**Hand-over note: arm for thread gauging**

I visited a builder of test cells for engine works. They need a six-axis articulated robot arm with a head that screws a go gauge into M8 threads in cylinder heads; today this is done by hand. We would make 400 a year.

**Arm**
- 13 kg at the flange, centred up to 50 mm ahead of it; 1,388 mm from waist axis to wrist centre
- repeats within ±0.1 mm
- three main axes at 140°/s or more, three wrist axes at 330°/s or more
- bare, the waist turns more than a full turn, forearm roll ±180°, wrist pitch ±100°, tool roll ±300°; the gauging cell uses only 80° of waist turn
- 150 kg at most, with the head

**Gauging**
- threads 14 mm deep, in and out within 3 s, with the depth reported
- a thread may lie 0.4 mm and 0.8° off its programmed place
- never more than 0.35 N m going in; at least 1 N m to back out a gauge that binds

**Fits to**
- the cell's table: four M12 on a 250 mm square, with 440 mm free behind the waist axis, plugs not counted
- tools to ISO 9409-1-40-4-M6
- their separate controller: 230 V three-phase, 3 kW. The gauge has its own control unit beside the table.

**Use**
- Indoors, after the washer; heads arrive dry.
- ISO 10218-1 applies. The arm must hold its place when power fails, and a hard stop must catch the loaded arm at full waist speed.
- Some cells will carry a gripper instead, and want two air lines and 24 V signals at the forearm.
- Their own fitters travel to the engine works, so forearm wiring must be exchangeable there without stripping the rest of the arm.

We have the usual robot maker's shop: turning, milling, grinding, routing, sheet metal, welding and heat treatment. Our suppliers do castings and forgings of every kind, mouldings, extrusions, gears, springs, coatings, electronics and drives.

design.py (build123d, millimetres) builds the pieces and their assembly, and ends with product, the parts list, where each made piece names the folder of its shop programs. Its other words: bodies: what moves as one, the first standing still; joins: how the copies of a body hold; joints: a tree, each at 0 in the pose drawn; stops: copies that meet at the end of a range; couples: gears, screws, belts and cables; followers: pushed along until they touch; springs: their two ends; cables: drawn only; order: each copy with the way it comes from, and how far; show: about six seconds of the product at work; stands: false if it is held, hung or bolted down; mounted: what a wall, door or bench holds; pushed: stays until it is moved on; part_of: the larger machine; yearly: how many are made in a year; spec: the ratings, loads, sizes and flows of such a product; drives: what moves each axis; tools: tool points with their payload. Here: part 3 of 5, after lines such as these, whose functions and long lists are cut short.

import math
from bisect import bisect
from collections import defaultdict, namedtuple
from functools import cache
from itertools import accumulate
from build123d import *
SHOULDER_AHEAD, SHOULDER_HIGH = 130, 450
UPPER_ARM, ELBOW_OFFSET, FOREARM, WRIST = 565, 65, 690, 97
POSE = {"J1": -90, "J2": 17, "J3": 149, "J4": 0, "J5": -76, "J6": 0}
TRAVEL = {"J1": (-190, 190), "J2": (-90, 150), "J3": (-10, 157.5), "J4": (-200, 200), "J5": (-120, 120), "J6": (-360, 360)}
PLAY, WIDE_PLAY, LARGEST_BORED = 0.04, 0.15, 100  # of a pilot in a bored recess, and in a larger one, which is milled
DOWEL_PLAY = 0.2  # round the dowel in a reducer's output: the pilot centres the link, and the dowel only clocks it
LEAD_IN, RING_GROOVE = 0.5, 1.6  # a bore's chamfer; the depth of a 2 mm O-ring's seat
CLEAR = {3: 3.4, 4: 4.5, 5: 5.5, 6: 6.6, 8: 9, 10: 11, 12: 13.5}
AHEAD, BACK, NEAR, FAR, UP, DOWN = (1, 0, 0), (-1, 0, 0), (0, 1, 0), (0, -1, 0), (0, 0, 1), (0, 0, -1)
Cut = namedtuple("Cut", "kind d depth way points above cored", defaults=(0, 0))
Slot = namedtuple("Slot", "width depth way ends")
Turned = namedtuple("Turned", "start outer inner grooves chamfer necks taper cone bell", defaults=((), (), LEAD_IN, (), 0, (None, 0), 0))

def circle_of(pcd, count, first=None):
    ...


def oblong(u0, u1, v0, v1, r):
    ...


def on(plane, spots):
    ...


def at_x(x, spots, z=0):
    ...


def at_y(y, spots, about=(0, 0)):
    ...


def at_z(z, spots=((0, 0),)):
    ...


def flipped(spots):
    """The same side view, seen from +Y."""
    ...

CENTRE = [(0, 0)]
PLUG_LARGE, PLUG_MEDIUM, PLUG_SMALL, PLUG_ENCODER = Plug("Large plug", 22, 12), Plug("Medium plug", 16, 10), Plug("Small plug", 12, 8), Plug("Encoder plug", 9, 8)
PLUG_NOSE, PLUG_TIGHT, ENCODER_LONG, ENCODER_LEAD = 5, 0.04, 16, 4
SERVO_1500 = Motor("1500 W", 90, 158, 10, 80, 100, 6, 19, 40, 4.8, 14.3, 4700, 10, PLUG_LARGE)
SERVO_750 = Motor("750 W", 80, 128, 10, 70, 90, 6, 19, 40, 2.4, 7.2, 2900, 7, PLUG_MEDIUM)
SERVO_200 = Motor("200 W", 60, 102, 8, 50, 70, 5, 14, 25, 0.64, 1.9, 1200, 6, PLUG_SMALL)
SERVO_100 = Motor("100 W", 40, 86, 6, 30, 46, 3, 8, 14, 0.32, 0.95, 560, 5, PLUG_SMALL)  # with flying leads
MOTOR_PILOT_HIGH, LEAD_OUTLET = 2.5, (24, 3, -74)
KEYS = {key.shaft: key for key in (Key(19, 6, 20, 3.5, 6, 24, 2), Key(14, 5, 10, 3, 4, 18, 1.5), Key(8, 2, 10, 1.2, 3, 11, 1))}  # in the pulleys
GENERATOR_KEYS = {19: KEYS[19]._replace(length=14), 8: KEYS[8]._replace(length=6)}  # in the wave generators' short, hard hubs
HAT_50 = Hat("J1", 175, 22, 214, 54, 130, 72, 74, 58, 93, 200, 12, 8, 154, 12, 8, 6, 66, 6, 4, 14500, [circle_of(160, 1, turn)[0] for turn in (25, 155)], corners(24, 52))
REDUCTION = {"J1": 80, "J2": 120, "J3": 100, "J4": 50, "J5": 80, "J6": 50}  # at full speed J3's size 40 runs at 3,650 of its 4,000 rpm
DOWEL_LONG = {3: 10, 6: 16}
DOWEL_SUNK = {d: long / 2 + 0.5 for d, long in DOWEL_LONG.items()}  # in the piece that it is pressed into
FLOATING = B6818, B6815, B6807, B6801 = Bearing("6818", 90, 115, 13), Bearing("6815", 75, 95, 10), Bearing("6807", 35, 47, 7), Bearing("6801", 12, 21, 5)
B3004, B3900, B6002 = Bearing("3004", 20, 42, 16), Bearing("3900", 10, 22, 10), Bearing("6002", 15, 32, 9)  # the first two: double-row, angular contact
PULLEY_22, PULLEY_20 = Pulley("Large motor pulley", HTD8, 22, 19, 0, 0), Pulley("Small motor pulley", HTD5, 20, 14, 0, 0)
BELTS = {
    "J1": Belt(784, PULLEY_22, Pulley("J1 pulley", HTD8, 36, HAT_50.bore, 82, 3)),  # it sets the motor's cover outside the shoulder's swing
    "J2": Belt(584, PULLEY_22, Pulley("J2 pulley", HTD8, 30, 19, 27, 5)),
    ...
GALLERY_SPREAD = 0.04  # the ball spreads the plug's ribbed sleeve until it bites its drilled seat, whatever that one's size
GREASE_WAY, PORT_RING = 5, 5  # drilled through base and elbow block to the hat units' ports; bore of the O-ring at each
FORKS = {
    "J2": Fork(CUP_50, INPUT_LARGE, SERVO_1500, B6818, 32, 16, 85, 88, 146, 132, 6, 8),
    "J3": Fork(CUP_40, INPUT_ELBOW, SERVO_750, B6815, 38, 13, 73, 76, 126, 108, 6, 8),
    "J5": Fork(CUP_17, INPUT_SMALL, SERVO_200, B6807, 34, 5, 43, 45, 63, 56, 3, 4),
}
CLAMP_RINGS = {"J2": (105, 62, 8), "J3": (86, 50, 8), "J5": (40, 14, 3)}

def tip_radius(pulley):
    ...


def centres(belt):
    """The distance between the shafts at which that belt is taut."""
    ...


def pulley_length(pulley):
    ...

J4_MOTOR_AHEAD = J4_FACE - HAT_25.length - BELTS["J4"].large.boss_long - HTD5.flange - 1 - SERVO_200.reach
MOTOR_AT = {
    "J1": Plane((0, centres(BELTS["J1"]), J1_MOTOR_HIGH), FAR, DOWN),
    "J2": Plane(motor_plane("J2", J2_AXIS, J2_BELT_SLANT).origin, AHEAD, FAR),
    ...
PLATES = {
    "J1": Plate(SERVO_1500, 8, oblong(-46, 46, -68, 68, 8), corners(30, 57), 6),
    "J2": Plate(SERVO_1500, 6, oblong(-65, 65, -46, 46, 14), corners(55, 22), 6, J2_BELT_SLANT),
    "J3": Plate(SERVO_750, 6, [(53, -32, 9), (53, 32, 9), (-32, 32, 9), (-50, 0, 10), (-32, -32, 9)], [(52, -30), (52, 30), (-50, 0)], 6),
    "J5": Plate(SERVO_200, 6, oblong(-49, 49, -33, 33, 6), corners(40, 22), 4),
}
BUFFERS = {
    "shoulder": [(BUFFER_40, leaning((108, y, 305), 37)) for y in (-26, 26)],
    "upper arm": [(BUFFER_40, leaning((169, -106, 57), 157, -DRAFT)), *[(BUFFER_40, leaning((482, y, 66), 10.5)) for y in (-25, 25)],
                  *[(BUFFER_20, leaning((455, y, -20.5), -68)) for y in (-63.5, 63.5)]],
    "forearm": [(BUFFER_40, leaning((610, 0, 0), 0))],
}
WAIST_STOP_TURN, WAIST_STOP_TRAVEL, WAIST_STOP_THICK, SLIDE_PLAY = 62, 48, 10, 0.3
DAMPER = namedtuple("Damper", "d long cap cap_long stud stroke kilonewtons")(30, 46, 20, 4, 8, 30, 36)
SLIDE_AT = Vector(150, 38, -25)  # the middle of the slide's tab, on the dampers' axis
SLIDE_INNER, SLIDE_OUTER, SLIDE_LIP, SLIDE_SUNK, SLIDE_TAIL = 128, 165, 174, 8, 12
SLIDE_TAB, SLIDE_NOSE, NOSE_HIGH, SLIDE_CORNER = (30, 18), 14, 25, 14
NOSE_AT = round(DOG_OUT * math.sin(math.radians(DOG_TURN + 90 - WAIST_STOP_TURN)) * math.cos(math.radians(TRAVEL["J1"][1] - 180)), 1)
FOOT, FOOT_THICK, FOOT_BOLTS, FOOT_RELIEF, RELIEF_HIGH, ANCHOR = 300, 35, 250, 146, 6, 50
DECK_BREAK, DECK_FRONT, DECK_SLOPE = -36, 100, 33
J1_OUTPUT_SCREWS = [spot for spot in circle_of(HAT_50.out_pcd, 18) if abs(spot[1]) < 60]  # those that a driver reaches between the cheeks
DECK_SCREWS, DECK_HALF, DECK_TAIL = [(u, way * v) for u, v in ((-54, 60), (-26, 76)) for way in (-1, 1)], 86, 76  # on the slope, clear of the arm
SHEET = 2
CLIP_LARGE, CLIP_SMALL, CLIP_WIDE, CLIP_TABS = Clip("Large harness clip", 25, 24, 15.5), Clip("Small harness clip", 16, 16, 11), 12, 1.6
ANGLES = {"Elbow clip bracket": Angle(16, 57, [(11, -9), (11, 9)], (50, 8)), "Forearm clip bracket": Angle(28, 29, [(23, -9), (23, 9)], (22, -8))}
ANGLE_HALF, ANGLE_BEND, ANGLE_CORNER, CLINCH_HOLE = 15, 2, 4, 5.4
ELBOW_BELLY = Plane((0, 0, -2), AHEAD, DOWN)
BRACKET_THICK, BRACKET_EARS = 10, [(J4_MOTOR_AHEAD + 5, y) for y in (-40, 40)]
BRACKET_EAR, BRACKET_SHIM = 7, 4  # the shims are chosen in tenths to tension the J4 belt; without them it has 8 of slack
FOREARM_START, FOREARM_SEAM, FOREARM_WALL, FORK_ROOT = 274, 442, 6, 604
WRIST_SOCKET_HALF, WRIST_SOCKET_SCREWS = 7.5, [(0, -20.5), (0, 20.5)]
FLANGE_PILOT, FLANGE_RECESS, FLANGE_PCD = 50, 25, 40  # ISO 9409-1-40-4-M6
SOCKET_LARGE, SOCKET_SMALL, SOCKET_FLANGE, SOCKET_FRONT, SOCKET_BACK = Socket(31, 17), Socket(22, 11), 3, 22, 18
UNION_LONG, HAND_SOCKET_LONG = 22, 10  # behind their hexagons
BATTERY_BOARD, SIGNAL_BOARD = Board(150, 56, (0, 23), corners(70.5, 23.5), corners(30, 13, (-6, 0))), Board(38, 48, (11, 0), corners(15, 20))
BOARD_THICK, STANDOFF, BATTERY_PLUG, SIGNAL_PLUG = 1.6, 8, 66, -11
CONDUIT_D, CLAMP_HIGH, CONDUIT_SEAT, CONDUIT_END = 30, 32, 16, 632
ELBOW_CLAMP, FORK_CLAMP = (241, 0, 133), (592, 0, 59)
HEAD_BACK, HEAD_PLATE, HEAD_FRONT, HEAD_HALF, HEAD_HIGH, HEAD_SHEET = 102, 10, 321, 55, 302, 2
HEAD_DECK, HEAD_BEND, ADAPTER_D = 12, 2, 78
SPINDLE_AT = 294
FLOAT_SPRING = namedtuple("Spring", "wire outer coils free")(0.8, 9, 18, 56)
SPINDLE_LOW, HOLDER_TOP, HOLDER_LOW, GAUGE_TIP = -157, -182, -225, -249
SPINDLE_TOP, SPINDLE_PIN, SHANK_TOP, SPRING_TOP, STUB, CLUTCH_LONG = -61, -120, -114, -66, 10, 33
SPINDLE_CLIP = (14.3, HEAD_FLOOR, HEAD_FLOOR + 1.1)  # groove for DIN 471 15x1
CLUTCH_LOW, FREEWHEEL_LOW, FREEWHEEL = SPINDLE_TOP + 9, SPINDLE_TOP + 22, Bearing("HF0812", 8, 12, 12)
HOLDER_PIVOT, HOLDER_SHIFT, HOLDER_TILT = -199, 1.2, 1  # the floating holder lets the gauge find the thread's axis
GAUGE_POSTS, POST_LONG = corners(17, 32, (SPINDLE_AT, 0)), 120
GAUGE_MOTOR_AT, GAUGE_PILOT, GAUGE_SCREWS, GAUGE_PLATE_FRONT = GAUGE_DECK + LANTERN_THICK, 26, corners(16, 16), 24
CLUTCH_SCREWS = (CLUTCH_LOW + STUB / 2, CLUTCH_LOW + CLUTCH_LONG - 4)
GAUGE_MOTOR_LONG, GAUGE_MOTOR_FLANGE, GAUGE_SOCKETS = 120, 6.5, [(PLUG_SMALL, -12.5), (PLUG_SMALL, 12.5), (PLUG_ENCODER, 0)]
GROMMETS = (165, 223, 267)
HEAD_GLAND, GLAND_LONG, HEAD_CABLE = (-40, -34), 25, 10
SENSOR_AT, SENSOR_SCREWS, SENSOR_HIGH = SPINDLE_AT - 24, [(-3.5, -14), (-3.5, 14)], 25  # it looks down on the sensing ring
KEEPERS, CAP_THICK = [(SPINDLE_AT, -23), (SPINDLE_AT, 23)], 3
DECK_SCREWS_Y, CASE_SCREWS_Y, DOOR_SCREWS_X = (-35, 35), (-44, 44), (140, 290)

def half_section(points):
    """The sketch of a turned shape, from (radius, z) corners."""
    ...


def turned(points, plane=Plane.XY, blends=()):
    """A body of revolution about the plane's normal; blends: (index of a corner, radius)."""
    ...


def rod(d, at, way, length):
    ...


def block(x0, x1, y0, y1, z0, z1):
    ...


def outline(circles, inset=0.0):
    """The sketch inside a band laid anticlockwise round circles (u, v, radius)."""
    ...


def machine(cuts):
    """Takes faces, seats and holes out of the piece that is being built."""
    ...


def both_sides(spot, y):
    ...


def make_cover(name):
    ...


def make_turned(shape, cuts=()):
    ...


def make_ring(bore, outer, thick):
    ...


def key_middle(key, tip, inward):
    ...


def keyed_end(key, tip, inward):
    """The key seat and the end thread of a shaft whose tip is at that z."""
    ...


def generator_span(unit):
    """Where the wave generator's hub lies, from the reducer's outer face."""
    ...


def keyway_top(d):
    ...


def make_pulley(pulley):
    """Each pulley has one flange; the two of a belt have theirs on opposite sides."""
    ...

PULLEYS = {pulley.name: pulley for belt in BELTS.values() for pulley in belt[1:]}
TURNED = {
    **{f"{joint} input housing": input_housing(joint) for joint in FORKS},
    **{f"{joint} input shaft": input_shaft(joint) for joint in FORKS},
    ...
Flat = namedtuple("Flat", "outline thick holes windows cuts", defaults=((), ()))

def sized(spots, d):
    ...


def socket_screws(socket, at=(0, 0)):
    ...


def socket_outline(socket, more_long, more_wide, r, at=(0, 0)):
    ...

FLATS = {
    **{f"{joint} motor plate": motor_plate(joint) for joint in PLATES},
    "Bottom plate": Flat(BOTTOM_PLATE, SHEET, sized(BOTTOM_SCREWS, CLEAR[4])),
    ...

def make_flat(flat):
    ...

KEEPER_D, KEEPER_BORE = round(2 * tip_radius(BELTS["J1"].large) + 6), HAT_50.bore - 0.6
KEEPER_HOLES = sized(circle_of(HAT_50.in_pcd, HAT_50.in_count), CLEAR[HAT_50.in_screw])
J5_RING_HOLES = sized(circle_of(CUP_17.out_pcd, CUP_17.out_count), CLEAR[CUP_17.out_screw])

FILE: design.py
def make_disc(d, thick, holes):
    with BuildPart() as disc:
        with BuildSketch():
            Circle(d / 2)
            for u, v, hole in holes:
                with Locations((u, v)):
                    Circle(hole / 2, mode=Mode.SUBTRACT)
        extrude(amount=thick)
    return disc.part


def make_j1_belt_keeper():
    """A second flange under the J1 pulley, on which the belt rests."""
    return make_disc(KEEPER_D, SHEET, [(0, 0, KEEPER_BORE), *KEEPER_HOLES])


def make_j5_clamp_ring():
    outer, bore, thick = CLAMP_RINGS["J5"]
    return make_disc(outer, thick, [(0, 0, bore), *J5_RING_HOLES])


def make_board(board):
    holders = [(u + way * 23.2, v - way * 6) for u, v in board.cells for way in (-1, 1)]
    return make_flat(Flat(oblong(-board.long / 2, board.long / 2, -board.wide / 2, board.wide / 2, 2), BOARD_THICK, sized(board.holes, 3.2) + sized(holders, 2.6)))


BRACKET_FOOT = ELBOW_BELLY.origin.Z - BRACKET_SHIM - MOTOR_AT["J4"].origin.Z
BRACKET_HALF = [(31, 32), (BRACKET_FOOT, 32), (BRACKET_FOOT, 46), (BRACKET_FOOT - BRACKET_EAR, 46), (BRACKET_FOOT - BRACKET_EAR, 33), (-31, 31)]
BRACKET_OUTLINE = BRACKET_HALF + flipped(BRACKET_HALF)
BRACKET_CUTS = [Cut("thread", SERVO_200.screw, BRACKET_THICK, UP, at_z(BRACKET_THICK, circle_of(SERVO_200.pcd, 4))),
                Cut("drill", CLEAR[4], BRACKET_EAR, BACK, [(BRACKET_FOOT - BRACKET_EAR, y, x - J4_MOTOR_AHEAD) for x, y in BRACKET_EARS])]


def make_j4_motor_bracket():
    with BuildPart() as bracket:
        with BuildSketch():
            Polygon(*BRACKET_OUTLINE, align=None)
            Circle(SERVO_200.pilot / 2 + 0.15, mode=Mode.SUBTRACT)
        extrude(amount=BRACKET_THICK)
        machine(BRACKET_CUTS)
    return bracket.part


DECK_LONG, DECK_BEND = DECK_FRONT - 4 - DECK_BREAK, 3


def make_deck_cover():
    """Closes the hatch over the waist screws; its origin is on the shoulder's ridge."""
    slope, turn = Plane.XY.rotated((0, -DECK_SLOPE, 0)), DECK_BEND * math.tan(math.radians(DECK_SLOPE / 2))
    with BuildPart() as deck:
        add(block(turn, DECK_LONG, -DECK_HALF, DECK_HALF, 0, SHEET))
        revolve(deck.faces().sort_by(Axis.X)[0], Axis((turn, 0, -DECK_BEND), FAR), DECK_SLOPE)
        add(slope * block(-DECK_TAIL, -turn, -DECK_HALF, DECK_HALF, 0, SHEET))
        short = deck.edges().filter_by(lambda edge: abs(edge.length - SHEET) < 0.001).group_by(Axis.X)
        fillet(short[0] + short[-1], 10)
        machine([Cut("drill", CLEAR[4], SHEET, tuple(slope.z_dir), on(slope.offset(SHEET), DECK_SCREWS))])
    return deck.part


def make_angle(angle):
    """The foot lies along Y and the leg along X."""
    with BuildPart() as bracket:
        for inset, mode in ((0, Mode.ADD), (SHEET, Mode.SUBTRACT)):
            with BuildSketch() as plan:
                with Locations((inset, inset)):
                    Rectangle(angle.leg, angle.foot, align=Align.MIN)
                fillet(plan.vertices().sort_by_distance((0, 0, 0))[0], ANGLE_BEND + SHEET - inset)
            extrude(amount=ANGLE_HALF, both=True, mode=mode)
        short = bracket.edges().filter_by(lambda edge: abs(edge.length - SHEET) < 0.001)
        fillet(short.group_by(Axis.X)[-1] + short.group_by(Axis.Y)[-1], ANGLE_CORNER)
        machine([Cut("drill", CLEAR[4], SHEET, BACK, at_x(0, angle.screws)), Cut("drill", CLINCH_HOLE, SHEET, FAR, at_y(0, [angle.nut]))])
    return bracket.part


# ================================================================ the waist stop's slide, in its track's frame
SLIDE_ENDS = (NOSE_AT - SLIDE_NOSE / 2, SLIDE_AT.Y + SLIDE_TAB[1] / 2 + SLIDE_TAIL)
SLIDE_LOW = SLIDE_AT.Z - SLIDE_TAB[0] / 2
SLIDE_THREAD = Cut("thread", DAMPER.stud, SLIDE_TAB[1], NEAR, [tuple(SLIDE_AT + Vector(0, SLIDE_TAB[1] / 2))])


def make_waist_stop_slide():
    """A bar with a nose on top for the dog, a lip under the stop plate, and a tab below for the two dampers."""
    with BuildPart() as slide:
        add(block(SLIDE_INNER, SLIDE_LIP, *SLIDE_ENDS, -SLIDE_SUNK, NOSE_HIGH))
        chamfer(slide.edges().filter_by(Axis.Z).group_by(Axis.Y)[-1], SLIDE_CORNER)
        add(block(SLIDE_OUTER, SLIDE_LIP, *SLIDE_ENDS, -SLIDE_PLAY, NOSE_HIGH), mode=Mode.SUBTRACT)
        add(block(SLIDE_INNER, SLIDE_LIP, NOSE_AT + SLIDE_NOSE / 2, SLIDE_ENDS[1], WAIST_STOP_THICK, NOSE_HIGH), mode=Mode.SUBTRACT)
        with BuildSketch(Plane((SLIDE_AT.X, SLIDE_AT.Y, -SLIDE_SUNK))):
            Rectangle(*SLIDE_TAB)
        extrude(amount=SLIDE_LOW + SLIDE_SUNK)
        machine([SLIDE_THREAD])
    return slide.part


# ================================================================ the gauging head's frame and case
CASE_START, CASE_INSIDE, DECK_MIDDLE = HEAD_BACK + HEAD_PLATE, HEAD_HALF - HEAD_SHEET, (HEAD_HIGH - HEAD_DECK) / 2
HEAD_DECK_OUTLINE = oblong(CASE_START, HEAD_FRONT - HEAD_SHEET, -CASE_INSIDE, CASE_INSIDE - 0.4, 3)
HEAD_DECK_EDGES = [Cut("tap", 5, 12, BACK, at_x(CASE_START, [(y, HEAD_DECK / 2) for y in DECK_SCREWS_Y])),
                   Cut("tap", 4, 9, FAR, at_y(-CASE_INSIDE, [(x, HEAD_DECK / 2) for x in DOOR_SCREWS_X])),
                   Cut("tap", 4, 9, AHEAD, at_x(HEAD_FRONT - HEAD_SHEET, [(y, HEAD_DECK / 2) for y in CASE_SCREWS_Y]))]
HEAD_FRAME_SCREWS, CASE_SCREWS, DOOR_SCREWS = ([(u, z) for u in row for z in (-DECK_MIDDLE, DECK_MIDDLE)] for row in (DECK_SCREWS_Y, CASE_SCREWS_Y, DOOR_SCREWS_X))
FLATS["Head door"] = Flat(oblong(CASE_START + 0.3, HEAD_FRONT - HEAD_SHEET - 0.3, -HEAD_HIGH / 2, HEAD_HIGH / 2, 1), HEAD_SHEET, sized(DOOR_SCREWS, CLEAR[4]))
MILLED = {
    "Head plate": Flat(oblong(-HEAD_HALF, HEAD_HALF, -HEAD_HIGH / 2, HEAD_HIGH / 2, 2), HEAD_PLATE, (), (), [
        Cut("fit", FLANGE_RECESS, 4, DOWN, at_z(0)), Cut("drill", CLEAR[6], HEAD_PLATE, DOWN, at_z(0, circle_of(FLANGE_PCD, 4))),
        Cut("sink", 6.1, 4, DOWN, at_z(0, [(0, FLANGE_PCD / 2)])), Cut("sink", 9, 5, DOWN, at_z(0, HEAD_FRAME_SCREWS)),
        Cut("drill", CLEAR[5], HEAD_PLATE, DOWN, at_z(0, HEAD_FRAME_SCREWS)), Cut("thread", 16, HEAD_PLATE, DOWN, at_z(0, [HEAD_GLAND]))]),
    "Head floor": Flat(HEAD_DECK_OUTLINE, HEAD_DECK, (), (), [
        Cut("fit", B6002.outer, B6002.wide, UP, at_z(HEAD_DECK, [(SPINDLE_AT, 0)])), Cut("seat", 26, HEAD_DECK - B6002.wide + 0.3, UP, at_z(HEAD_DECK - B6002.wide, [(SPINDLE_AT, 0)])),
        Cut("tap", 4, 7.5, UP, at_z(HEAD_DECK, GAUGE_POSTS + KEEPERS)), *HEAD_DECK_EDGES]),
    "Head roof": Flat(HEAD_DECK_OUTLINE, HEAD_DECK, (), (), [Cut("drill", 20, HEAD_DECK, UP, at_z(HEAD_DECK, [(x, 0) for x in GROMMETS])), *HEAD_DECK_EDGES]),
}


def make_head_case():
    with BuildPart() as case:
        for inset, mode in ((0, Mode.ADD), (HEAD_SHEET, Mode.SUBTRACT)):
            with BuildSketch() as plan:
                with Locations((CASE_START, -HEAD_HALF)):
                    Rectangle(HEAD_FRONT - inset - CASE_START, 2 * HEAD_HALF - inset, align=Align.MIN)
                fillet(plan.vertices().group_by(Axis.X)[-1].sort_by(Axis.Y)[-1], HEAD_BEND + HEAD_SHEET - inset)
            extrude(amount=HEAD_HIGH / 2, both=True, mode=mode)
        machine([Cut("drill", CLEAR[4], HEAD_SHEET, AHEAD, at_x(HEAD_FRONT, CASE_SCREWS))])
    return case.part


# ================================================================ bought units
def output_spots(unit):
    return J1_OUTPUT_SCREWS if unit is HAT_50 else circle_of(unit.out_pcd, unit.out_count)


def output_thread(unit):
    return 9 if unit.out_screw < 8 else 18


def output_holes(unit):
    """No anvil reaches an output's back, so its dowel is pressed into the link and only slips in here."""
    return [Cut("drill", unit.out_screw, output_thread(unit), DOWN, at_z(0, output_spots(unit))),
            Cut("drill", unit.dowel + DOWEL_PLAY, DOWEL_LONG[unit.dowel] / 2 + 1, DOWN, at_z(0, [(unit.out_pcd / 2, 0)]))]


def o_ring_bore(unit):
    return unit.spigot + 5


def output_ring_bore(unit):
    return KEYS[unit.bore].washer + 5


def ring_groove(bore, z, deep):
    """Corners of the groove for a 2 mm O-ring, from the inside outward."""
    return [(bore / 2 - 0.35, z), (bore / 2 - 0.35, z + deep), (bore / 2 + 2.35, z + deep), (bore / 2 + 2.35, z)]


def make_cup_case(unit):
    """Circular spline and the crossed-roller bearing's outer race."""
    face = unit.seat + unit.thick
    top, body, spigot = face + unit.spigot_high, (unit.body - PLAY) / 2, (unit.spigot - PLAY) / 2
    with BuildPart() as case:
        revolve(half_section([(unit.hub / 2 + 0.03, unit.proud), (body - 1, unit.proud), (body, unit.proud + 1), (body, unit.seat), (unit.flange / 2, unit.seat), (unit.flange / 2, face),
                              *ring_groove(o_ring_bore(unit), face, -RING_GROOVE)[::-1], (spigot, face), (spigot, top), (unit.hub / 2 + 0.03, top)]), Axis.Z)
        machine([Cut("drill", CLEAR[unit.screw], unit.thick, UP, at_z(face, circle_of(unit.pcd, unit.count)))])
    return case.part


def make_cup_output(unit):
    """Output flange and flexspline."""
    r, face, floor, bore = (unit.hub - PLAY) / 2, unit.seat + unit.thick, output_thread(unit) + unit.proud - 1, (KEYS[unit.bore].washer + 1) / 2
    with BuildPart() as output:
        revolve(half_section([(bore, 0), *ring_groove(output_ring_bore(unit), 0, RING_GROOVE), (r - 0.4, 0), (r, 0.4), (r, face), (r - 1, face), (r - 1, floor), (bore, floor)]), Axis.Z)
        machine(output_holes(unit))
    return output.part


def make_wave_generator(unit):
    face, r, hub, half = unit.seat + unit.thick, unit.hub / 2 - 1.07, unit.bore / 2 + 4, KEYS[unit.bore].width / 2
    low, high = (face + z for z in generator_span(unit))
    with BuildPart() as generator:
        revolve(half_section([(unit.bore / 2, low), (r, low), (r, face), (hub, face), (hub, high), (unit.bore / 2, high)]), Axis.Z)
        add(block(0, keyway_top(unit.bore), -half, half, low, high), mode=Mode.SUBTRACT)
    return generator.part


def make_hat_case(unit):
    """The crossed-roller bearing's outer race, the flexspline's brim and the input cover."""
    race, shaft, spigot = unit.hub / 2 + 0.03, unit.shaft / 2 + 0.03, (unit.spigot - PLAY) / 2
    with BuildPart() as case:
        revolve(half_section([(race, unit.proud), (unit.flange / 2, unit.proud), (unit.flange / 2, unit.seat), (spigot, unit.seat), (spigot, unit.spigot_end - 1),
                              (spigot - 1, unit.spigot_end), (shaft, unit.spigot_end), (shaft, unit.seat - 6), (race, unit.seat - 6)]), Axis.Z)
        machine([Cut("drill", CLEAR[unit.screw], unit.seat, UP, at_z(unit.seat, circle_of(unit.pcd, unit.count)))])
        machine([Cut("drill", GREASE_WAY - 1, 6, UP, at_z(unit.seat, unit.ports)), *[Slot(GREASE_WAY, 3, DOWN, at_z(unit.seat - 6, [(u, v), (0.7 * u, 0.7 * v)])) for u, v in unit.ports]])
        machine([Cut("drill", 4, 8, UP, at_z(unit.spigot_end, [post])) for post in unit.posts])
    return case.part


def make_hat_output(unit):
    """Inner race, circular spline and output cover."""
    r, spline, cover = (unit.hub - PLAY) / 2, 0.36 * unit.hub + 0.05, unit.proud / 2
    with BuildPart() as output:
        revolve(half_section([(unit.bore / 2, 0), (r - 0.5, 0), (r, 0.5), (r, unit.seat - 6.05), (spline, unit.seat - 6.05), (spline, cover), (unit.bore / 2, cover)]), Axis.Z)
        machine(output_holes(unit))
    return output.part


def make_hat_shaft(unit):
    """The hollow input shaft with its wave generator."""
    r, cam, low = (unit.shaft - PLAY) / 2, 0.36 * unit.hub, unit.proud / 2 + 0.05
    with BuildPart() as shaft:
        revolve(half_section([(unit.bore / 2, low), (r, low), (r, low + 3), (cam, low + 3), (cam, low + unit.proud), (r + 4, low + unit.proud), (r + 4, unit.seat - 6.05),
                              (r, unit.seat - 6.05), (r, unit.length), (unit.bore / 2, unit.length)]), Axis.Z)
        machine([Cut("drill", unit.in_screw, 10, UP, at_z(unit.length, circle_of(unit.in_pcd, unit.in_count)))])
    return shaft.part


def motor_lengths(motor):
    """z of the stator's and the brake's rear faces; the flange is at z = 0."""
    return -round(0.58 * motor.length), ENCODER_LONG - motor.length


def motor_sockets(motor):
    """Plug and place for the power and brake lead, and for the encoder lead."""
    x, z = motor.frame / 2 - motor.plug.wide / 2 - 1, motor_lengths(motor)[1] - PLUG_NOSE - 1
    return [(motor.plug, (x, -0.17 * motor.frame, z)), (PLUG_ENCODER, (x, 0.17 * motor.frame, z))]


def wrist_sockets():
    """The same in the wrist socket, for the J6 motor's flying leads."""
    return [(plug, Plane((WRIST_SOCKET_HALF, y, WRIST_SOCKET_HALF), UP, BACK)) for plug, y in ((SERVO_100.plug, -7), (PLUG_ENCODER, 7))]


def motor_key(motor):
    return (GENERATOR_KEYS if motor is SERVO_100 else KEYS)[motor.shaft]


def motor_section(frame, pcd=0, relief=0):
    with BuildSketch(mode=Mode.PRIVATE) as sketch:
        RectangleRounded(frame, frame, frame / 9)
        if relief:
            with PolarLocations(pcd / 2 + 5, 4, 45):
                SlotCenterToCenter(10, relief, mode=Mode.SUBTRACT)
    return sketch.sketch


def shaft_seat(motor):
    """Length of the shaft's keyed end: 1 less than the hub that is clamped on it."""
    return {19: pulley_length(PULLEY_22), 14: pulley_length(PULLEY_20), 8: 8}[motor.shaft] - 1


def make_stator(motor):
    rear = motor_lengths(motor)[0]
    with BuildPart() as stator:
        extrude(motor_section(motor.frame), motor.flange, dir=DOWN)
        extrude(motor_section(motor.frame, motor.pcd, 2 * motor.screw + 1), -rear, dir=DOWN)
        add(rod(motor.pilot - PLAY, (0, 0, 0), UP, MOTOR_PILOT_HIGH))
        add([rod(motor.shaft + 3.1, (0, 0, rear), UP, motor.length), rod(motor.frame / 2 + 1, (0, 0, rear + 6), UP, -rear - 16)], mode=Mode.SUBTRACT)
        machine([Cut("drill", CLEAR[motor.screw], motor.flange, UP, at_z(0, circle_of(motor.pcd, 4)))])
    return stator.part


def make_rotor(motor):
    (rear, end), journal, key = motor_lengths(motor), motor.shaft + 3, motor_key(motor)
    steps = [(0.3 * motor.frame, end - 6), (6, end + 2), (journal, rear - 8), (0.6 * motor.frame, rear - 5), (journal, rear + 6.05), (motor.frame / 2, -10.05),
             (journal, motor.reach - shaft_seat(motor)), (motor.shaft - 0.02, motor.reach)]  # encoder disc, brake disc, magnets, keyed end
    return make_turned(Turned(end - 7.5, steps, chamfer=0.3), [keyed_end(key, motor.reach, -1)[0], Cut("drill", key.screw, 2.5 * key.screw, UP, at_z(motor.reach))])


def make_brake(motor):
    rear, end = motor_lengths(motor)
    with BuildPart() as brake:
        extrude(Pos(0, 0, rear) * motor_section(motor.frame, motor.pcd, 2 * motor.screw + 1), rear - end, dir=DOWN)
        add([rod(motor.shaft + 4, (0, 0, end), UP, rear - end), rod(0.6 * motor.frame + 2, (0, 0, rear - 8.2), UP, 3.4)], mode=Mode.SUBTRACT)
    return brake.part


def plug_section(wide):
    """A square with one corner off, so that it goes in one way only."""
    h = wide / 2
    return Face(Wire.make_polygon([(-h, -h), (h, -h), (h, h - 2), (h - 2, h), (-h, h)]))


def make_encoder(motor):
    end, (power, (x, _, _)), half = motor_lengths(motor)[1], motor_sockets(motor)[0], motor.pcd / 2 ** 1.5 - motor.screw - 1
    with BuildPart() as encoder:
        extrude(Pos(0, 0, end) * outline(oblong(2 - motor.frame / 2, motor.frame / 2, -half, half, 2)), PLUG_NOSE + 1, dir=DOWN)
        extrude(Pos(0, 0, end) * outline(oblong(2 - motor.frame / 2, x - power.wide / 2 - 1, -half, half, 2)), ENCODER_LONG, dir=DOWN)
        add(rod(0.3 * motor.frame + 2, (0, 0, end), DOWN, 10), mode=Mode.SUBTRACT)
        if motor is SERVO_100:
            out, apart, front = LEAD_OUTLET
            add([block(0, out - 4, -half, half, -motor.length, end - 10), block(8, out + 4, -apart - 4, apart + 4, -motor.length, front)])
        else:
            for plug, at in motor_sockets(motor):
                extrude(Pos(at) * plug_section(plug.wide - 2), PLUG_NOSE, dir=UP, mode=Mode.SUBTRACT)
    return encoder.part


def make_plug(plug):
    with BuildPart() as body:
        extrude(plug_section(plug.wide - 2 + PLUG_TIGHT), PLUG_NOSE, dir=UP)
        extrude(plug_section(plug.wide), plug.long, dir=DOWN)
    return body.part


def make_wrist_socket():
    half = WRIST_SOCKET_HALF
    with BuildPart() as socket:
        extrude(outline(oblong(-half, half, -25, 25, 2)), SOCKET_FLANGE, dir=UP)
        add(block(-half, half, -15, 15, 0, 2 * half))
        for plug, mouth in wrist_sockets():
            extrude(mouth * plug_section(plug.wide - 2), PLUG_NOSE, dir=BACK, mode=Mode.SUBTRACT)
        machine([Cut("drill", CLEAR[3], SOCKET_FLANGE, UP, at_z(SOCKET_FLANGE, WRIST_SOCKET_SCREWS))])
    return socket.part


def make_belt(belt):
    """The belt's back, round the large pulley at the origin and the small one on -X."""
    tooth = belt.small.tooth
    wheels = [(0, 0, tip_radius(belt.large) + 0.01), (-centres(belt), 0, tip_radius(belt.small) + 0.01)]
    with BuildPart() as band:
        extrude(outline(wheels, -tooth.back), tooth.wide, dir=UP)
        extrude(outline(wheels), tooth.wide, dir=UP, mode=Mode.SUBTRACT)
    return band.part


def make_race(bearing, inner):
    """A floating bearing's balls alone keep its outer ring: their row is drawn as one bead on the inner ring"""
    across = bearing.outer - bearing.bore
    split = bearing.bore + 0.32 * across
    ring = make_ring(bearing.bore, split, bearing.wide) if inner else make_ring(split + 0.1, bearing.outer, bearing.wide)
    with BuildPart() as race:
        add(ring)
        if bearing in FLOATING:
            with Locations((0, 0, bearing.wide / 2)):
                Torus((bearing.bore + bearing.outer) / 4, 0.14 * across + (0 if inner else 0.15), mode=Mode.ADD if inner else Mode.SUBTRACT)
    return race.part


def make_lip_seal(shaft, bore, wide):
    """As fitted; when free, its rubber case is 0.3 larger and its lip smaller"""
    r, out = shaft / 2, bore / 2
    with BuildPart() as seal:
        revolve(half_section([(r + 1, 0), (out, 0), (out, wide), (out - 1.5, wide), (out - 1.5, 1.5), (r + 2.2, 1.5), (r + 1.6, wide - 1), (r, wide - 1), (r, wide - 2)]), Axis.Z)
    return seal.part


def make_o_ring(bore):
    with BuildPart() as ring:
        Torus(bore / 2 + 1, 1)
    return ring.part


def make_circlip(kind):
    with BuildPart() as clip:
        with BuildSketch():
            Circle(kind.clip_groove / 2)
            Circle(0.43 * kind.bearing.outer, mode=Mode.SUBTRACT)
            Rectangle(kind.clip_groove, 0.2 * kind.clip_groove, align=(Align.MIN, Align.CENTER), mode=Mode.SUBTRACT)
        extrude(amount=kind.clip)
    return clip.part


def make_spindle_circlip():
    with BuildPart() as clip:
        with BuildSketch():
            Circle(9.4)
            Circle(SPINDLE_CLIP[0] / 2, mode=Mode.SUBTRACT)
            Rectangle(10, 2, align=(Align.MIN, Align.CENTER), mode=Mode.SUBTRACT)
        extrude(amount=1)
    return clip.part


CAP_HEAD = {3: (5.5, 2.5), 4: (7, 3), 5: (8.5, 4), 6: (10, 5), 8: (13, 6), 10: (16, 8), 12: (18, 10)}  # ISO 4762: head, key
BUTTON_HEAD = {3: (5.7, 2), 4: (7.6, 2.5), 5: (9.5, 3), 6: (10.5, 4), 10: (17.5, 6)}  # ISO 7380
WASHERS = {4: (4.3, 9, 0.8), 6: (6.4, 12, 1.6), 8: (8.4, 16, 1.6), 12: (13, 24, 2.5)}  # ISO 7089
TOOTHED_WASHER, EARTH_LUG = (4.3, 8, 0.5), (4.3, 9, 1)  # DIN 6798 A, pressed flat


def make_screw(d, length, button=False):
    head, key = (BUTTON_HEAD if button else CAP_HEAD)[d]
    r, high = head / 2, 0.55 * d if button else d
    crown = [(r, 0.15 * high), (0.9 * r, 0.4 * high), (0.48 * r, high)] if button else [(r, 0.9 * high), (0.9 * r, high)]
    with BuildPart() as screw:
        revolve(half_section([(0, -length), (d / 2 - 0.4, -length), (d / 2, 0.4 - length), (d / 2, 0), (r, 0), *crown, (0, high)]), Axis.Z)
        with BuildSketch(Plane.XY.offset(high)):
            RegularPolygon(key / 2, 6, major_radius=False)
        extrude(amount=-0.55 * high, mode=Mode.SUBTRACT)
    return screw.part


def make_hexagon(flats, high, *rounds, bore=None):
    """A hexagon on z = 0 with round parts (d, from, to) and a hole (d, from, to): nuts, spacers, nipples and unions."""
    with BuildPart() as piece:
        with BuildSketch():
            RegularPolygon(flats / 2, 6, major_radius=False)
        extrude(amount=high)
        for d, low, top in rounds:
            add(rod(d, (0, 0, low), UP, top - low))
        if bore:
            add(rod(bore[0], (0, 0, bore[1]), UP, bore[2] - bore[1]), mode=Mode.SUBTRACT)
    return piece.part


def make_air_union(hose):
    return make_hexagon(15, 2.5, (12, -UNION_LONG, 0), bore=(hose, -UNION_LONG, 2.5))


def make_spacer(length):
    return make_hexagon(7, length, (4, -6, 0), bore=(4, length - 11, length))


def make_pin(d, length, start=0):
    return make_turned(Turned(start, [(d, start + length)], chamfer=d / 10))


def make_end_washer(d):
    return make_ring(CLEAR[KEYS[d].screw], KEYS[d].washer, KEYS[d].washer_thick)


def make_key(key):
    with BuildPart() as piece:
        with BuildSketch(Plane.YZ.offset(key.shaft / 2 - key.sunk)):
            SlotOverall(key.length, key.width, rotation=90)
        extrude(amount=key.width)
    return piece.part


def socket_mouth(socket, tight=0):
    """Wider on one side, so that its plug goes in one way only."""
    u, v = socket.long - 5 + tight / 2, socket.wide - 3 + tight / 2
    return Pos(0, 0, 6) * outline([(u, -v, 3), (u - 3, v, 3), (3 - u, v, 3), (-u, -v, 3)])


def make_panel_socket(socket):
    with BuildPart() as body:
        extrude(outline(socket_outline(socket, 13, 4, 3)), SOCKET_FLANGE, dir=UP)
        extrude(outline(socket_outline(socket, 1, 3, 4)), SOCKET_FRONT, dir=UP)
        extrude(outline(socket_outline(socket, 0, 0, 2)), SOCKET_BACK, dir=DOWN)
        extrude(socket_mouth(socket), SOCKET_FRONT, dir=UP, mode=Mode.SUBTRACT)
        machine([Cut("drill", CLEAR[4], SOCKET_FLANGE, UP, at_z(SOCKET_FLANGE, socket_screws(socket)))])
    return body.part


def make_junction_plug():
    with BuildPart() as plug:
        extrude(Pos(0, 0, SOCKET_FRONT) * outline(socket_outline(SOCKET_SMALL, 1, 3, 4)), SOCKET_BACK, dir=UP)
        extrude(socket_mouth(SOCKET_SMALL, PLUG_TIGHT), SOCKET_FRONT, dir=UP)
    return plug.part


def make_buffer(buffer):
    return make_turned(Turned(-buffer.stud_long, [(buffer.stud, 0), (buffer.d, buffer.high)]))


def make_crash_damper():
    """An aluminium tube that folds, between a steel foot and a polyurethane cap; drawn as one"""
    return make_turned(Turned(-DAMPER.stud, [(DAMPER.stud, 0), (DAMPER.d, DAMPER.long - DAMPER.cap_long), (DAMPER.cap, DAMPER.long)]))


def nipple_thread(d):
    return 5.5 if d == 6 else 3.5


def make_grease_nipple(d):
    return make_hexagon(7, 4, (d, -nipple_thread(d), 0), (4, 4, 7), (6.5, 7, 10))


def make_gallery_plug(gallery):
    """Sleeve and ball are drawn as one, and as spread"""
    return make_pin(gallery.plug_d + GALLERY_SPREAD, gallery.plug_long, start=-gallery.plug_long)


def make_eye_bolt():
    with BuildPart() as eye:
        add([rod(6, (0, 0, -9), UP, 9), rod(13, (0, 0, 0), UP, 4)])
        with Locations(Plane.XZ.shift_origin((0, 0, 12))):
            Torus(8, 2.5)
    return eye.part


def make_conduit_clamp(end=False):
    """The holder at the conduit's end has a cap whose gland grips the cable."""
    with BuildPart() as clamp:
        with BuildSketch(Plane.YZ):
            Rectangle(20, CLAMP_HIGH, align=(Align.CENTER, Align.MIN))
            with Locations((0, CLAMP_HIGH)):
                Circle(CONDUIT_D / 2 + 4)
                RectangleRounded(CONDUIT_D + 18, 9, 2)  # hinge and catch
                Circle(CONDUIT_D / 2 + 0.3, mode=Mode.SUBTRACT)
        extrude(amount=9, both=True)
        if end:
            r, tip = CONDUIT_D / 2, CONDUIT_END - FORK_CLAMP[0]
            cap = [(r + 0.3, 9), (r + 3, 9), (r + 3, 20), (r - 2, 25), (r - 2, tip), (HEAD_CABLE / 2, tip), (HEAD_CABLE / 2, CONDUIT_SEAT), (r + 0.3, CONDUIT_SEAT)]
            add(turned(cap, Plane((0, 0, CLAMP_HIGH), z_dir=AHEAD), [(4, 5)]))
        machine([Cut("drill", CLEAR[5], 8, UP, at_z(8)), Cut("sink", 9.5, 50, UP, at_z(58))])
    return clamp.part


def make_harness_clip(clip):
    """Drawn shut, with band and lining as one"""
    with BuildPart() as piece:
        with BuildSketch(Plane.YZ):
            with Locations((-5, 0)):
                Rectangle(clip.beside + 5, CLIP_TABS, align=Align.MIN)
            with Locations((clip.beside, clip.high)):
                Circle(clip.high)
                Circle(clip.bore / 2, mode=Mode.SUBTRACT)
        extrude(amount=CLIP_WIDE / 2, both=True)
        machine([Cut("drill", CLEAR[4], CLIP_TABS, UP, at_z(CLIP_TABS))])
    return piece.part


def make_clinch_nut():
    with BuildPart() as nut:
        revolve(half_section([(2, -0.9), (CLINCH_HOLE / 2, -0.9), (CLINCH_HOLE / 2, 0), (3.95, 0), (3.95, 2), (2, 2)]), Axis.Z)
    return nut.part


def make_grommet(wall):
    return make_turned(Turned(-1.5, [(22, 0), (20, wall), (24, wall + 2)], [(14, wall + 2)]))

def make_hole_cap():
    return make_turned(Turned(-FOREARM_WALL - 1.5, [(12, -FOREARM_WALL), (11, 0), (14, 1.2)], [(8, -1), (0, 1.2)], chamfer=0.3))


def make_core_plug():
    return make_turned(Turned(0, [(12.08, 4)], [(0, 0.8), (10.4, 4)], chamfer=0.2))


def make_gauge_motor():
    with BuildPart() as motor:
        extrude(motor_section(40), GAUGE_MOTOR_FLANGE, dir=UP)
        extrude(motor_section(40, 32 * math.sqrt(2), 7), GAUGE_MOTOR_LONG, dir=UP)
        for plug, y in GAUGE_SOCKETS:
            extrude(Plane((0, y, GAUGE_MOTOR_LONG), AHEAD, DOWN) * plug_section(plug.wide - 2), PLUG_NOSE, dir=DOWN, mode=Mode.SUBTRACT)
        add(rod(GAUGE_PILOT - 0.02, (0, 0, -2), UP, 2))
        add(rod(8.1, (0, 0, -2), UP, 22), mode=Mode.SUBTRACT)
        machine([Cut("drill", CLEAR[3], GAUGE_MOTOR_FLANGE, UP, at_z(GAUGE_MOTOR_FLANGE, GAUGE_SCREWS))])
    return motor.part


def make_gauge_motor_shaft():
    """Hardened and ground; the freewheel runs on its round end, below the flat."""
    tip, flat = FREEWHEEL_LOW - 1 - GAUGE_MOTOR_AT, CLUTCH_SCREWS[1] - GAUGE_MOTOR_AT
    with BuildPart() as shaft:
        add(rod(FREEWHEEL.bore - 0.005, (0, 0, tip), UP, 19.9 - tip))
        add(block(-5, -3.5, -4, 4, flat - 3, flat + 6), mode=Mode.SUBTRACT)
    return shaft.part


def make_depth_sensor():
    threads, lenses = Cut("drill", 3, 8, UP, at_z(SENSOR_HIGH, SENSOR_SCREWS)), Cut("sink", 7, 0.5, DOWN, at_z(0, [(3.5, 0), (3.5, 14)]))
    return make_flat(Flat(oblong(-8, 8, -22, 22, 2), SENSOR_HIGH, (), (), [threads, lenses]))


def set_screw_holes(*heights):
    return [Cut("drill", 4, 9, BACK, [(-10, 0, z) for z in heights])]


HOLDER_SCREW, CHUCK_SCREW = HOLDER_TOP - STUB / 2, HOLDER_LOW + 10
CROSS_BORE, CROSS_D, CROSS_THICK = 7, 18, 3


def make_slip_clutch():
    """The lower hub sits on the spindle and holds the freewheel, the upper one on the motor's shaft; with their friction disc they are drawn as one"""
    top = CLUTCH_LOW + CLUTCH_LONG
    bore = [(B6801.bore, FREEWHEEL_LOW), (FREEWHEEL.outer - 0.02, FREEWHEEL_LOW + FREEWHEEL.wide), (FREEWHEEL.bore, top)]
    return make_turned(Turned(CLUTCH_LOW, [(20, top)], bore), set_screw_holes(*CLUTCH_SCREWS))


def beside_cross(r):
    """z of the faces under and over the floating holder's cross that meet it at that radius, at full tilt."""
    return [HOLDER_PIVOT + way * (CROSS_THICK / 2 + r * math.sin(math.radians(HOLDER_TILT))) for way in (-1, 1)]


def make_floating_body():
    """The cross shifts and tilts one way in the body, and the chuck the other way in the cross."""
    (low, high), room, foot, floor = beside_cross(CROSS_D / 2), CROSS_D / 2 + HOLDER_SHIFT, HOLDER_PIVOT - 4, HOLDER_TOP - STUB - 0.5
    with BuildPart() as body:
        revolve(half_section([(7.2, foot), (12, foot), (12, floor), (9, floor), (9, HOLDER_TOP - 1), (8, HOLDER_TOP), (4, HOLDER_TOP), (4, floor), (0, floor), (0, floor - 1.5),
                              (7.2, floor - 1.5), (7.2, high), (room, high), (room, low), (7.2, low)]), Axis.Z)
        machine(set_screw_holes(HOLDER_SCREW))
    return body.part


def make_floating_chuck():
    (low, high), neck, top = beside_cross(5), CROSS_BORE / 2 - HOLDER_SHIFT, HOLDER_PIVOT - 4.6
    with BuildPart() as chuck:
        revolve(half_section([(3, HOLDER_LOW), (8, HOLDER_LOW), (9, HOLDER_LOW + 1), (9, top), (5, top), (5, low), (neck, low), (neck, high), (5, high), (5, high + 2), (0, high + 2),
                              (0, HOLDER_LOW + 19), (3, HOLDER_LOW + 19)]), Axis.Z)
        machine(set_screw_holes(CHUCK_SCREW))
    return chuck.part


def make_cable_gland():
    return make_hexagon(19, 4, (16, -HEAD_PLATE, 0), (15, 4, 6), (21, 6, GLAND_LONG), bore=(HEAD_CABLE, -HEAD_PLATE, GLAND_LONG))


def make_thread_gauge():
    blank = make_turned(Turned(GAUGE_TIP, [(8, GAUGE_TIP + 12), (5.98, HOLDER_LOW + 19)]))
    with BuildPart() as gauge:
        add(blank)
        add(block(-4, -2.5, -3, 3, HOLDER_LOW + 7, HOLDER_LOW + 13), mode=Mode.SUBTRACT)  # flat for the set screw
    return gauge.part


# ================================================================ the members of each family
def make_j1_pulley():
    return make_pulley(PULLEYS["J1 pulley"])


def make_j1_cable_tube():
    return make_turned(*TURNED["J1 cable tube"])


def make_j1_harness_guard():
    return make_turned(*TURNED["J1 harness guard"])


def make_j2_input_housing():
    return make_turned(*TURNED["J2 input housing"])


def make_j2_input_shaft():
    return make_turned(*TURNED["J2 input shaft"])


def make_j2_pulley():
    return make_pulley(PULLEYS["J2 pulley"])


def make_j2_trunnion():
    return make_turned(*TURNED["J2 trunnion"])


def make_j2_motor_plate():
    return make_flat(FLATS["J2 motor plate"])


def make_large_motor_pulley():
    return make_pulley(PULLEYS["Large motor pulley"])


def make_j4_pulley():
    return make_pulley(PULLEYS["J4 pulley"])


def make_small_motor_pulley():
    return make_pulley(PULLEYS["Small motor pulley"])


def make_j4_motor_cover():
    return make_cover("J4 motor cover")


def make_j3_input_housing():
    return make_turned(*TURNED["J3 input housing"])


def make_j3_input_shaft():
    return make_turned(*TURNED["J3 input shaft"])


def make_j3_pulley():
    return make_pulley(PULLEYS["J3 pulley"])


def make_j3_trunnion():
    return make_turned(*TURNED["J3 trunnion"])


def make_j3_motor_plate():
    return make_flat(FLATS["J3 motor plate"])


def make_j2_clamp_ring():
    return make_turned(*TURNED["J2 clamp ring"])


def make_j3_clamp_ring():
    return make_turned(*TURNED["J3 clamp ring"])


def make_j2_bearing_liner():
    return make_turned(*TURNED["J2 bearing liner"])


def make_centring_pin():
    return make_turned(*TURNED["Centring pin"])


def make_seal_sleeve():
    return make_turned(*TURNED["Seal sleeve"])


def make_waist_dog():
    return make_turned(*TURNED["Waist dog"])


def make_waist_stop_plate():
    return make_flat(FLATS["Waist stop plate"])


def make_junction_plate():
    return make_flat(FLATS["Junction plate"])


def make_elbow_clip_bracket():
    return make_angle(ANGLES["Elbow clip bracket"])


def make_forearm_clip_bracket():
    return make_angle(ANGLES["Forearm clip bracket"])


def make_bearing_cap():
    return make_flat(FLATS["Bearing cap"])


def make_j4_cable_tube():
    return make_turned(*TURNED["J4 cable tube"])


def make_j5_input_housing():
    return make_turned(*TURNED["J5 input housing"])


def make_j5_input_shaft():
    return make_turned(*TURNED["J5 input shaft"])


def make_j5_pulley():
    return make_pulley(PULLEYS["J5 pulley"])


def make_j5_trunnion():
    return make_turned(*TURNED["J5 trunnion"])


def make_j5_motor_plate():
    return make_flat(FLATS["J5 motor plate"])


def make_wrist_nose():
    return make_turned(*TURNED["Wrist nose"])


def make_tool_flange():
    return make_turned(*TURNED["Tool flange"])


def make_connector_panel():
    return make_flat(FLATS["Connector panel"])


def make_battery_board():
    return make_board(BATTERY_BOARD)


def make_service_plate():
    return make_flat(FLATS["Service plate"])


def make_tool_signal_board():
    return make_board(SIGNAL_BOARD)


def make_elbow_lid():
    return make_flat(FLATS["Elbow lid"])


def make_shoulder_belt_cover():
    return make_cover("Shoulder belt cover")


def make_shoulder_cable_cover():
    return make_cover("Shoulder cable cover")


def make_arm_belt_cover():
    return make_cover("Arm belt cover")


def make_arm_cable_cover():
    return make_cover("Arm cable cover")


def make_wrist_belt_cover():
    return make_cover("Wrist belt cover")


def make_wrist_cable_cover():
    return make_cover("Wrist cable cover")


def make_j1_motor_plate():
    return make_flat(FLATS["J1 motor plate"])


def make_j1_motor_cover():
    return make_cover("J1 motor cover")


def make_bottom_plate():
    return make_flat(FLATS["Bottom plate"])


def make_head_floor():
    return make_flat(MILLED["Head floor"])


def make_spindle():
    return make_turned(*TURNED["Spindle"])


def make_spindle_lantern():
    return make_turned(*TURNED["Spindle lantern"])


def make_sensing_ring():
    return make_turned(*TURNED["Sensing ring"])


def make_float_spring():
    return make_ring(FLOAT_SPRING.outer - 2 * FLOAT_SPRING.wire, FLOAT_SPRING.outer, SPRING_TOP - SHANK_TOP)


def make_gauge_holder():
    return make_turned(*TURNED["Gauge holder"])


def make_gauge_motor_plate():
    return make_flat(FLATS["Gauge motor plate"])


def make_head_plate():
    return make_flat(MILLED["Head plate"])


def make_head_roof():
    return make_flat(MILLED["Head roof"])


def make_head_adapter():
    return make_turned(*TURNED["Head adapter"])


def make_head_door():
    return make_flat(FLATS["Head door"])


# ================================================================ where every copy sits, what holds it, and the order in which it goes in
def spin(way, degrees):
    return Rot(*(degrees * v for v in way))


BASE_AT = Pos(0, 0, ANCHOR - FOOT_THICK - WASHERS[12][2])  # the anchor bolts reach down to z = 0
SHOULDER_AT = BASE_AT * spin(UP, POSE["J1"] - 90)
ARM_AT = SHOULDER_AT * Pos(SHOULDER_AHEAD, 0, SHOULDER_HIGH) * spin(NEAR, POSE["J2"] - 90)
ELBOW_AT = ARM_AT * Pos(UPPER_ARM, 0, 0) * spin(NEAR, POSE["J3"])
FOREARM_AT = ELBOW_AT * Pos(0, 0, ELBOW_OFFSET) * spin(AHEAD, POSE["J4"])
WRIST_AT = FOREARM_AT * Pos(FOREARM, 0, 0) * spin(NEAR, POSE["J5"])
HEAD_AT = WRIST_AT * spin(AHEAD, POSE["J6"])
FRAMES = {"base": BASE_AT, "shoulder": SHOULDER_AT, "upper arm": ARM_AT, "elbow": ELBOW_AT, "forearm": FOREARM_AT, "wrist": WRIST_AT, "head": HEAD_AT}
LINKS = {f"J{k}": pair for k, pair in enumerate(zip(FRAMES, list(FRAMES)[1:]), 1)}
DRIVEN_BY = {"J1": SERVO_1500, "J2": SERVO_1500, "J3": SERVO_750, "J4": SERVO_200, "J5": SERVO_200, "J6": SERVO_100}
places, bodies, joins, order, joints, couples, motors, standard = defaultdict(list), defaultdict(list), [], [], [], [], {}, {}


def point(frame, at=(0, 0, 0)):
    return [round(v, 3) for v in (frame * Pos(*at)).position]


def heading(frame, way=UP):
    return [round(v, 6) for v in ((frame * Pos(*way)).position - frame.position).normalized()]


def lift(z):
    return Pos(0, 0, z)


OVER = Rot(180, 0, 0)


def fit(piece, body, *frames):
    """Places copies of a piece on a body, and gives their names."""
    names = [f"{piece}-{len(places[piece]) + k}" for k in range(1, len(frames) + 1)]
    places[piece] += frames
    bodies[body] += names
    return names


def put(steps, names, frame, travel, way=UP):
    steps.append({"put": names, "from": heading(frame, way), "travel": travel} if steps else {"put": names})
    return names[0]


def mount(steps, piece, body, frame, travel=40, way=UP, pressed=None):
    name = put(steps, fit(piece, body, frame), frame, travel, way)
    if pressed:
        joins.append([name, pressed, "press"])
    return name


def bring(steps, group, built, frame, travel, way=UP):
    """Puts in what was built on the bench."""
    steps.append({"group": group, "steps": built})
    put(steps, ["@" + group], frame, travel, way)


def screws(steps, body, frame, spots, d, length, button=False, washers=False):
    """Screws whose heads bear on z = 0 of the frame. Cap screws are of class 12.9, tightened to 60% of that class's preload where
    head or thread bears on aluminium (M8: 20 kN). All but the earth screws go in with a medium thread locker that seals."""
    frames = [frame * Pos(u, v, 0) for u, v in spots]
    if washers:
        standard[f"Washer M{d}"] = {"bought": f"ISO7089 M{d}"}
        put(steps, fit(f"Washer M{d}", body, *frames), frame, 10)
        frames = [at * lift(WASHERS[d][2]) for at in frames]
    name = f"{'Button screw' if button else 'Cap screw'} M{d}x{length}"
    standard[name] = {"bought": f"{'ISO7380' if button else 'ISO4762'} M{d}x{length}", "finish": "zinc steel" if d < 5 else "blackened steel"}
    put(steps, fit(name, body, *frames), frame, length + 2)


def dowel(steps, body, frame, d, into):
    """An m6 pin, driven into its H7 hole and shut in by the next piece; it stands out of z = 0 by half its length, less 0.5."""
    return mount(steps, f"Dowel {d}x{DOWEL_LONG[d]}", body, frame * lift(-DOWEL_SUNK[d]), 12, pressed=into)


def output_dowel(steps, joint, unit, output, link):
    """It is pressed into the link on the bench, over an anvil that reaches in where the output's screws do."""
    dowel(steps, LINKS[joint][1], output * Pos(unit.out_pcd / 2, 0, 0), unit.dowel, link)


def key_in(steps, body, frame, key, tip, inward):
    mount(steps, f"Key {key.width}x{key.length}", body, frame * lift(key_middle(key, tip, inward)), 8, AHEAD)


def earth_point(steps, frame, screw_long):
    """A lug under a screw of its own, on a washer whose teeth bite into the metal."""
    mount(steps, "Toothed washer", "base", frame, 10)
    mount(steps, "Earth lug", "base", frame * lift(TOOTHED_WASHER[2]), 10)
    screws(steps, "base", frame * lift(TOOTHED_WASHER[2] + EARTH_LUG[2]), CENTRE, 4, screw_long, button=True, washers=True)


def buffers(steps, link):
    for buffer, seat in BUFFERS[link]:
        mount(steps, buffer.name, link, FRAMES[link] * seat.location, buffer.stud_long + 2)


def plug_screws(steps, link, spot, y, d, length):
    for face in both_sides(spot, y):
        screws(steps, link, FRAMES[link] * face.location, CENTRE, d, length, button=True)


def plug_in(steps, plug, body, frame, socket):
    mount(steps, plug.name, body, frame, PLUG_NOSE + 1, DOWN, pressed=socket)  # pushed in and held by its latch


def end_screw(steps, body, frame, d):
    key = KEYS[d]
    mount(steps, f"End washer M{key.screw}", body, frame, 10)
    screws(steps, body, frame * lift(key.washer_thick), CENTRE, key.screw, {6: 16, 4: 10, 3: 8}[key.screw], button=True)


def ball_bearing(steps, bearing, frame, shaft, housing, travel=30, way=UP):
    """The inner ring is pressed on the shaft, (body, copy); the outer ring slides into its seat in the body `housing`."""
    rings = fit(f"Bearing {bearing.name} inner ring", shaft[0], frame) + fit(f"Bearing {bearing.name} outer ring", housing, frame)
    put(steps, rings, frame, travel, way)
    joins.append([rings[0], shaft[1], "press"])


def hinge(name, on_body, moves, frame, way=UP, **more):
    joints.append({"name": name, "type": "hinge", "on": on_body, "moves": moves, "at": point(frame), "axis": heading(frame, way), **more})


def main_axis(joint, frame, way):
    hinge(joint, *LINKS[joint], frame, way, range=[end - POSE[joint] for end in TRAVEL[joint]])


def servo(steps, joint, frame, screw_long):
    """A motor with its brake and encoder, screwed to what lies on its flange; its leads are plugged in before it goes into the link."""
    motor, link = DRIVEN_BY[joint], LINKS[joint][0]
    parts = [fit(f"{part} {motor.name}", f"{joint} rotor" if part == "Rotor" else link, frame)[0] for part in ("Stator", "Rotor", "Brake", "Encoder")]
    put(steps, parts, frame, motor.reach + 5, DOWN)
    screws(steps, link, frame * lift(-motor.flange) * OVER, circle_of(motor.pcd, 4), motor.screw, screw_long)
    key_in(steps, f"{joint} rotor", frame, motor_key(motor), motor.reach, -1)
    hinge(f"{joint} rotor", link, f"{joint} rotor", frame)
    motors[joint] = (frame, parts)
    if motor is not SERVO_100:
        for plug, at in motor_sockets(motor):
            plug_in(steps, plug, link, frame * Pos(at), parts[3])


def belted_motor(joint, clock=0):
    """Motor, plate and pulley, built on the bench."""
    motor, belt, link, bench = DRIVEN_BY[joint], BELTS[joint], LINKS[joint][0], []
    frame, length = FRAMES[link] * MOTOR_AT[joint].location, pulley_length(belt.small)
    turned_frame = frame * spin(UP, clock)
    mount(bench, f"{joint} motor plate" if joint in PLATES else "J4 motor bracket", link, frame)
    servo(bench, joint, turned_frame, 14 if joint == "J5" else 16)
    outer = turned_frame * lift(motor.reach + 1)
    pulley = put(bench, fit(belt.small.name, f"{joint} rotor", outer * OVER if joint in FORKS else outer * lift(-length)), frame, length + 5)
    end_screw(bench, f"{joint} rotor", outer, motor.shaft)
    couples.append({"follows": f"{joint} rotor", "drive": f"{joint} input", "between": [pulley, f"{belt.large.name}-1"], "belt": f"{joint} belt-1"})
    return bench, frame


def belt_on(joint, wheel_frame):
    wheel, motor_frame = BELTS[joint].large, FRAMES[LINKS[joint][0]] * MOTOR_AT[joint].location
    level = wheel_frame * lift(wheel.boss_long + wheel.tooth.flange + 1)
    axis, apart = Vector(heading(level)), level.position - motor_frame.position
    return fit(f"{joint} belt", LINKS[joint][0], Plane(level.position, apart - axis * apart.dot(axis), axis).location)


def motor_in(steps, joint, clock=0):
    """The motor goes in on its plate, which slides in its slots to tension the belt."""
    (bench, frame), plate = belted_motor(joint, clock), PLATES[joint]
    bring(steps, f"{joint} motor", bench, frame, plate.motor.length + 20, DOWN if joint == "J1" else UP)
    screws(steps, LINKS[joint][0], frame * OVER if joint == "J1" else frame * lift(plate.thick), plate.slots, plate.screw, {6: 20, 4: 16}[plate.screw], washers=True)


def lay_belt(joint, wheel_frame):
    order.append({"put": belt_on(joint, wheel_frame), "in_place": "threaded"})  # an endless belt, laid on slack before the plate's screws are tightened


def hollow_reducer(steps, joint, unit, frame, grease):
    """The flexspline is held and the circular spline is the output."""
    (link, moves), pulley, bench, fast = LINKS[joint], BELTS[joint].large, [], f"{joint} input"
    parts = fit(f"{joint} reducer case", link, frame) + fit(f"{joint} reducer output", moves, frame) + fit(f"{joint} hollow wave generator", fast, frame)
    put(bench, parts, frame, 0)
    seat = frame * lift(unit.length)
    mount(bench, pulley.name, fast, seat, 10)
    end = seat * lift(pulley_length(pulley))
    if joint == "J1":
        mount(bench, "J1 belt keeper", fast, end, 10)
        end *= lift(SHEET)
    screws(bench, fast, end, circle_of(unit.in_pcd, unit.in_count), unit.in_screw, 35 if joint == "J1" else 20)
    put(steps, fit(f"O-ring {PORT_RING}x2", link, *[frame * Pos(u, v, unit.seat + RING_GROOVE / 2) for u, v in unit.ports]), frame, 2 * unit.length, DOWN)
    bring(steps, f"{joint} reducer", bench, frame, 2 * unit.length, DOWN)
    inlet, drain = (FRAMES[link] * mouth.location for mouth in grease)
    mount(steps, "Grease nipple", link, inlet, 10)
    screws(steps, link, drain, CENTRE, 6, 6, button=True, washers=True)  # drain plug
    screws(steps, link, frame * lift(unit.proud) * OVER, circle_of(unit.pcd, unit.count), unit.screw, 45 if joint == "J1" else 30)
    main_axis(joint, frame, DOWN)
    hinge(fast, link, fast, seat, DOWN)
    couples.append({"follows": fast, "drive": joint, "ratio": REDUCTION[joint] + 1, "between": [parts[2], parts[1]], "unit": True})


def cup_reducer(steps, joint, unit, held, driven, fast, generator, sense=1):
    """The unit slides onto its keyed input shaft; the end screw goes in through the output's bore.
    Its output turns against its input. sense: 1 where their axes point opposite ways, -1 where they point the same way."""
    link, moves = LINKS[joint]
    face = unit.seat + unit.thick
    mount(steps, f"O-ring {o_ring_bore(unit)}x2", link, held * lift(face - RING_GROOVE / 2), 30, DOWN)
    parts = fit(f"Size {unit.name} reducer case", link, held) + fit(f"Size {unit.name} flexspline", moves, driven) + fit(f"Size {unit.name} wave generator", fast, generator)
    put(steps, parts, held, 30, DOWN)
    end_screw(steps, fast, held * lift(face + generator_span(unit)[0]) * OVER, unit.bore)
    mount(steps, f"O-ring {output_ring_bore(unit)}x2", moves, driven * lift(RING_GROOVE / 2), 10, DOWN)
    main_axis(joint, held, DOWN)
    couples.append({"follows": fast, "drive": joint, "ratio": sense * REDUCTION[joint], "between": [parts[2], parts[1]], "unit": True})
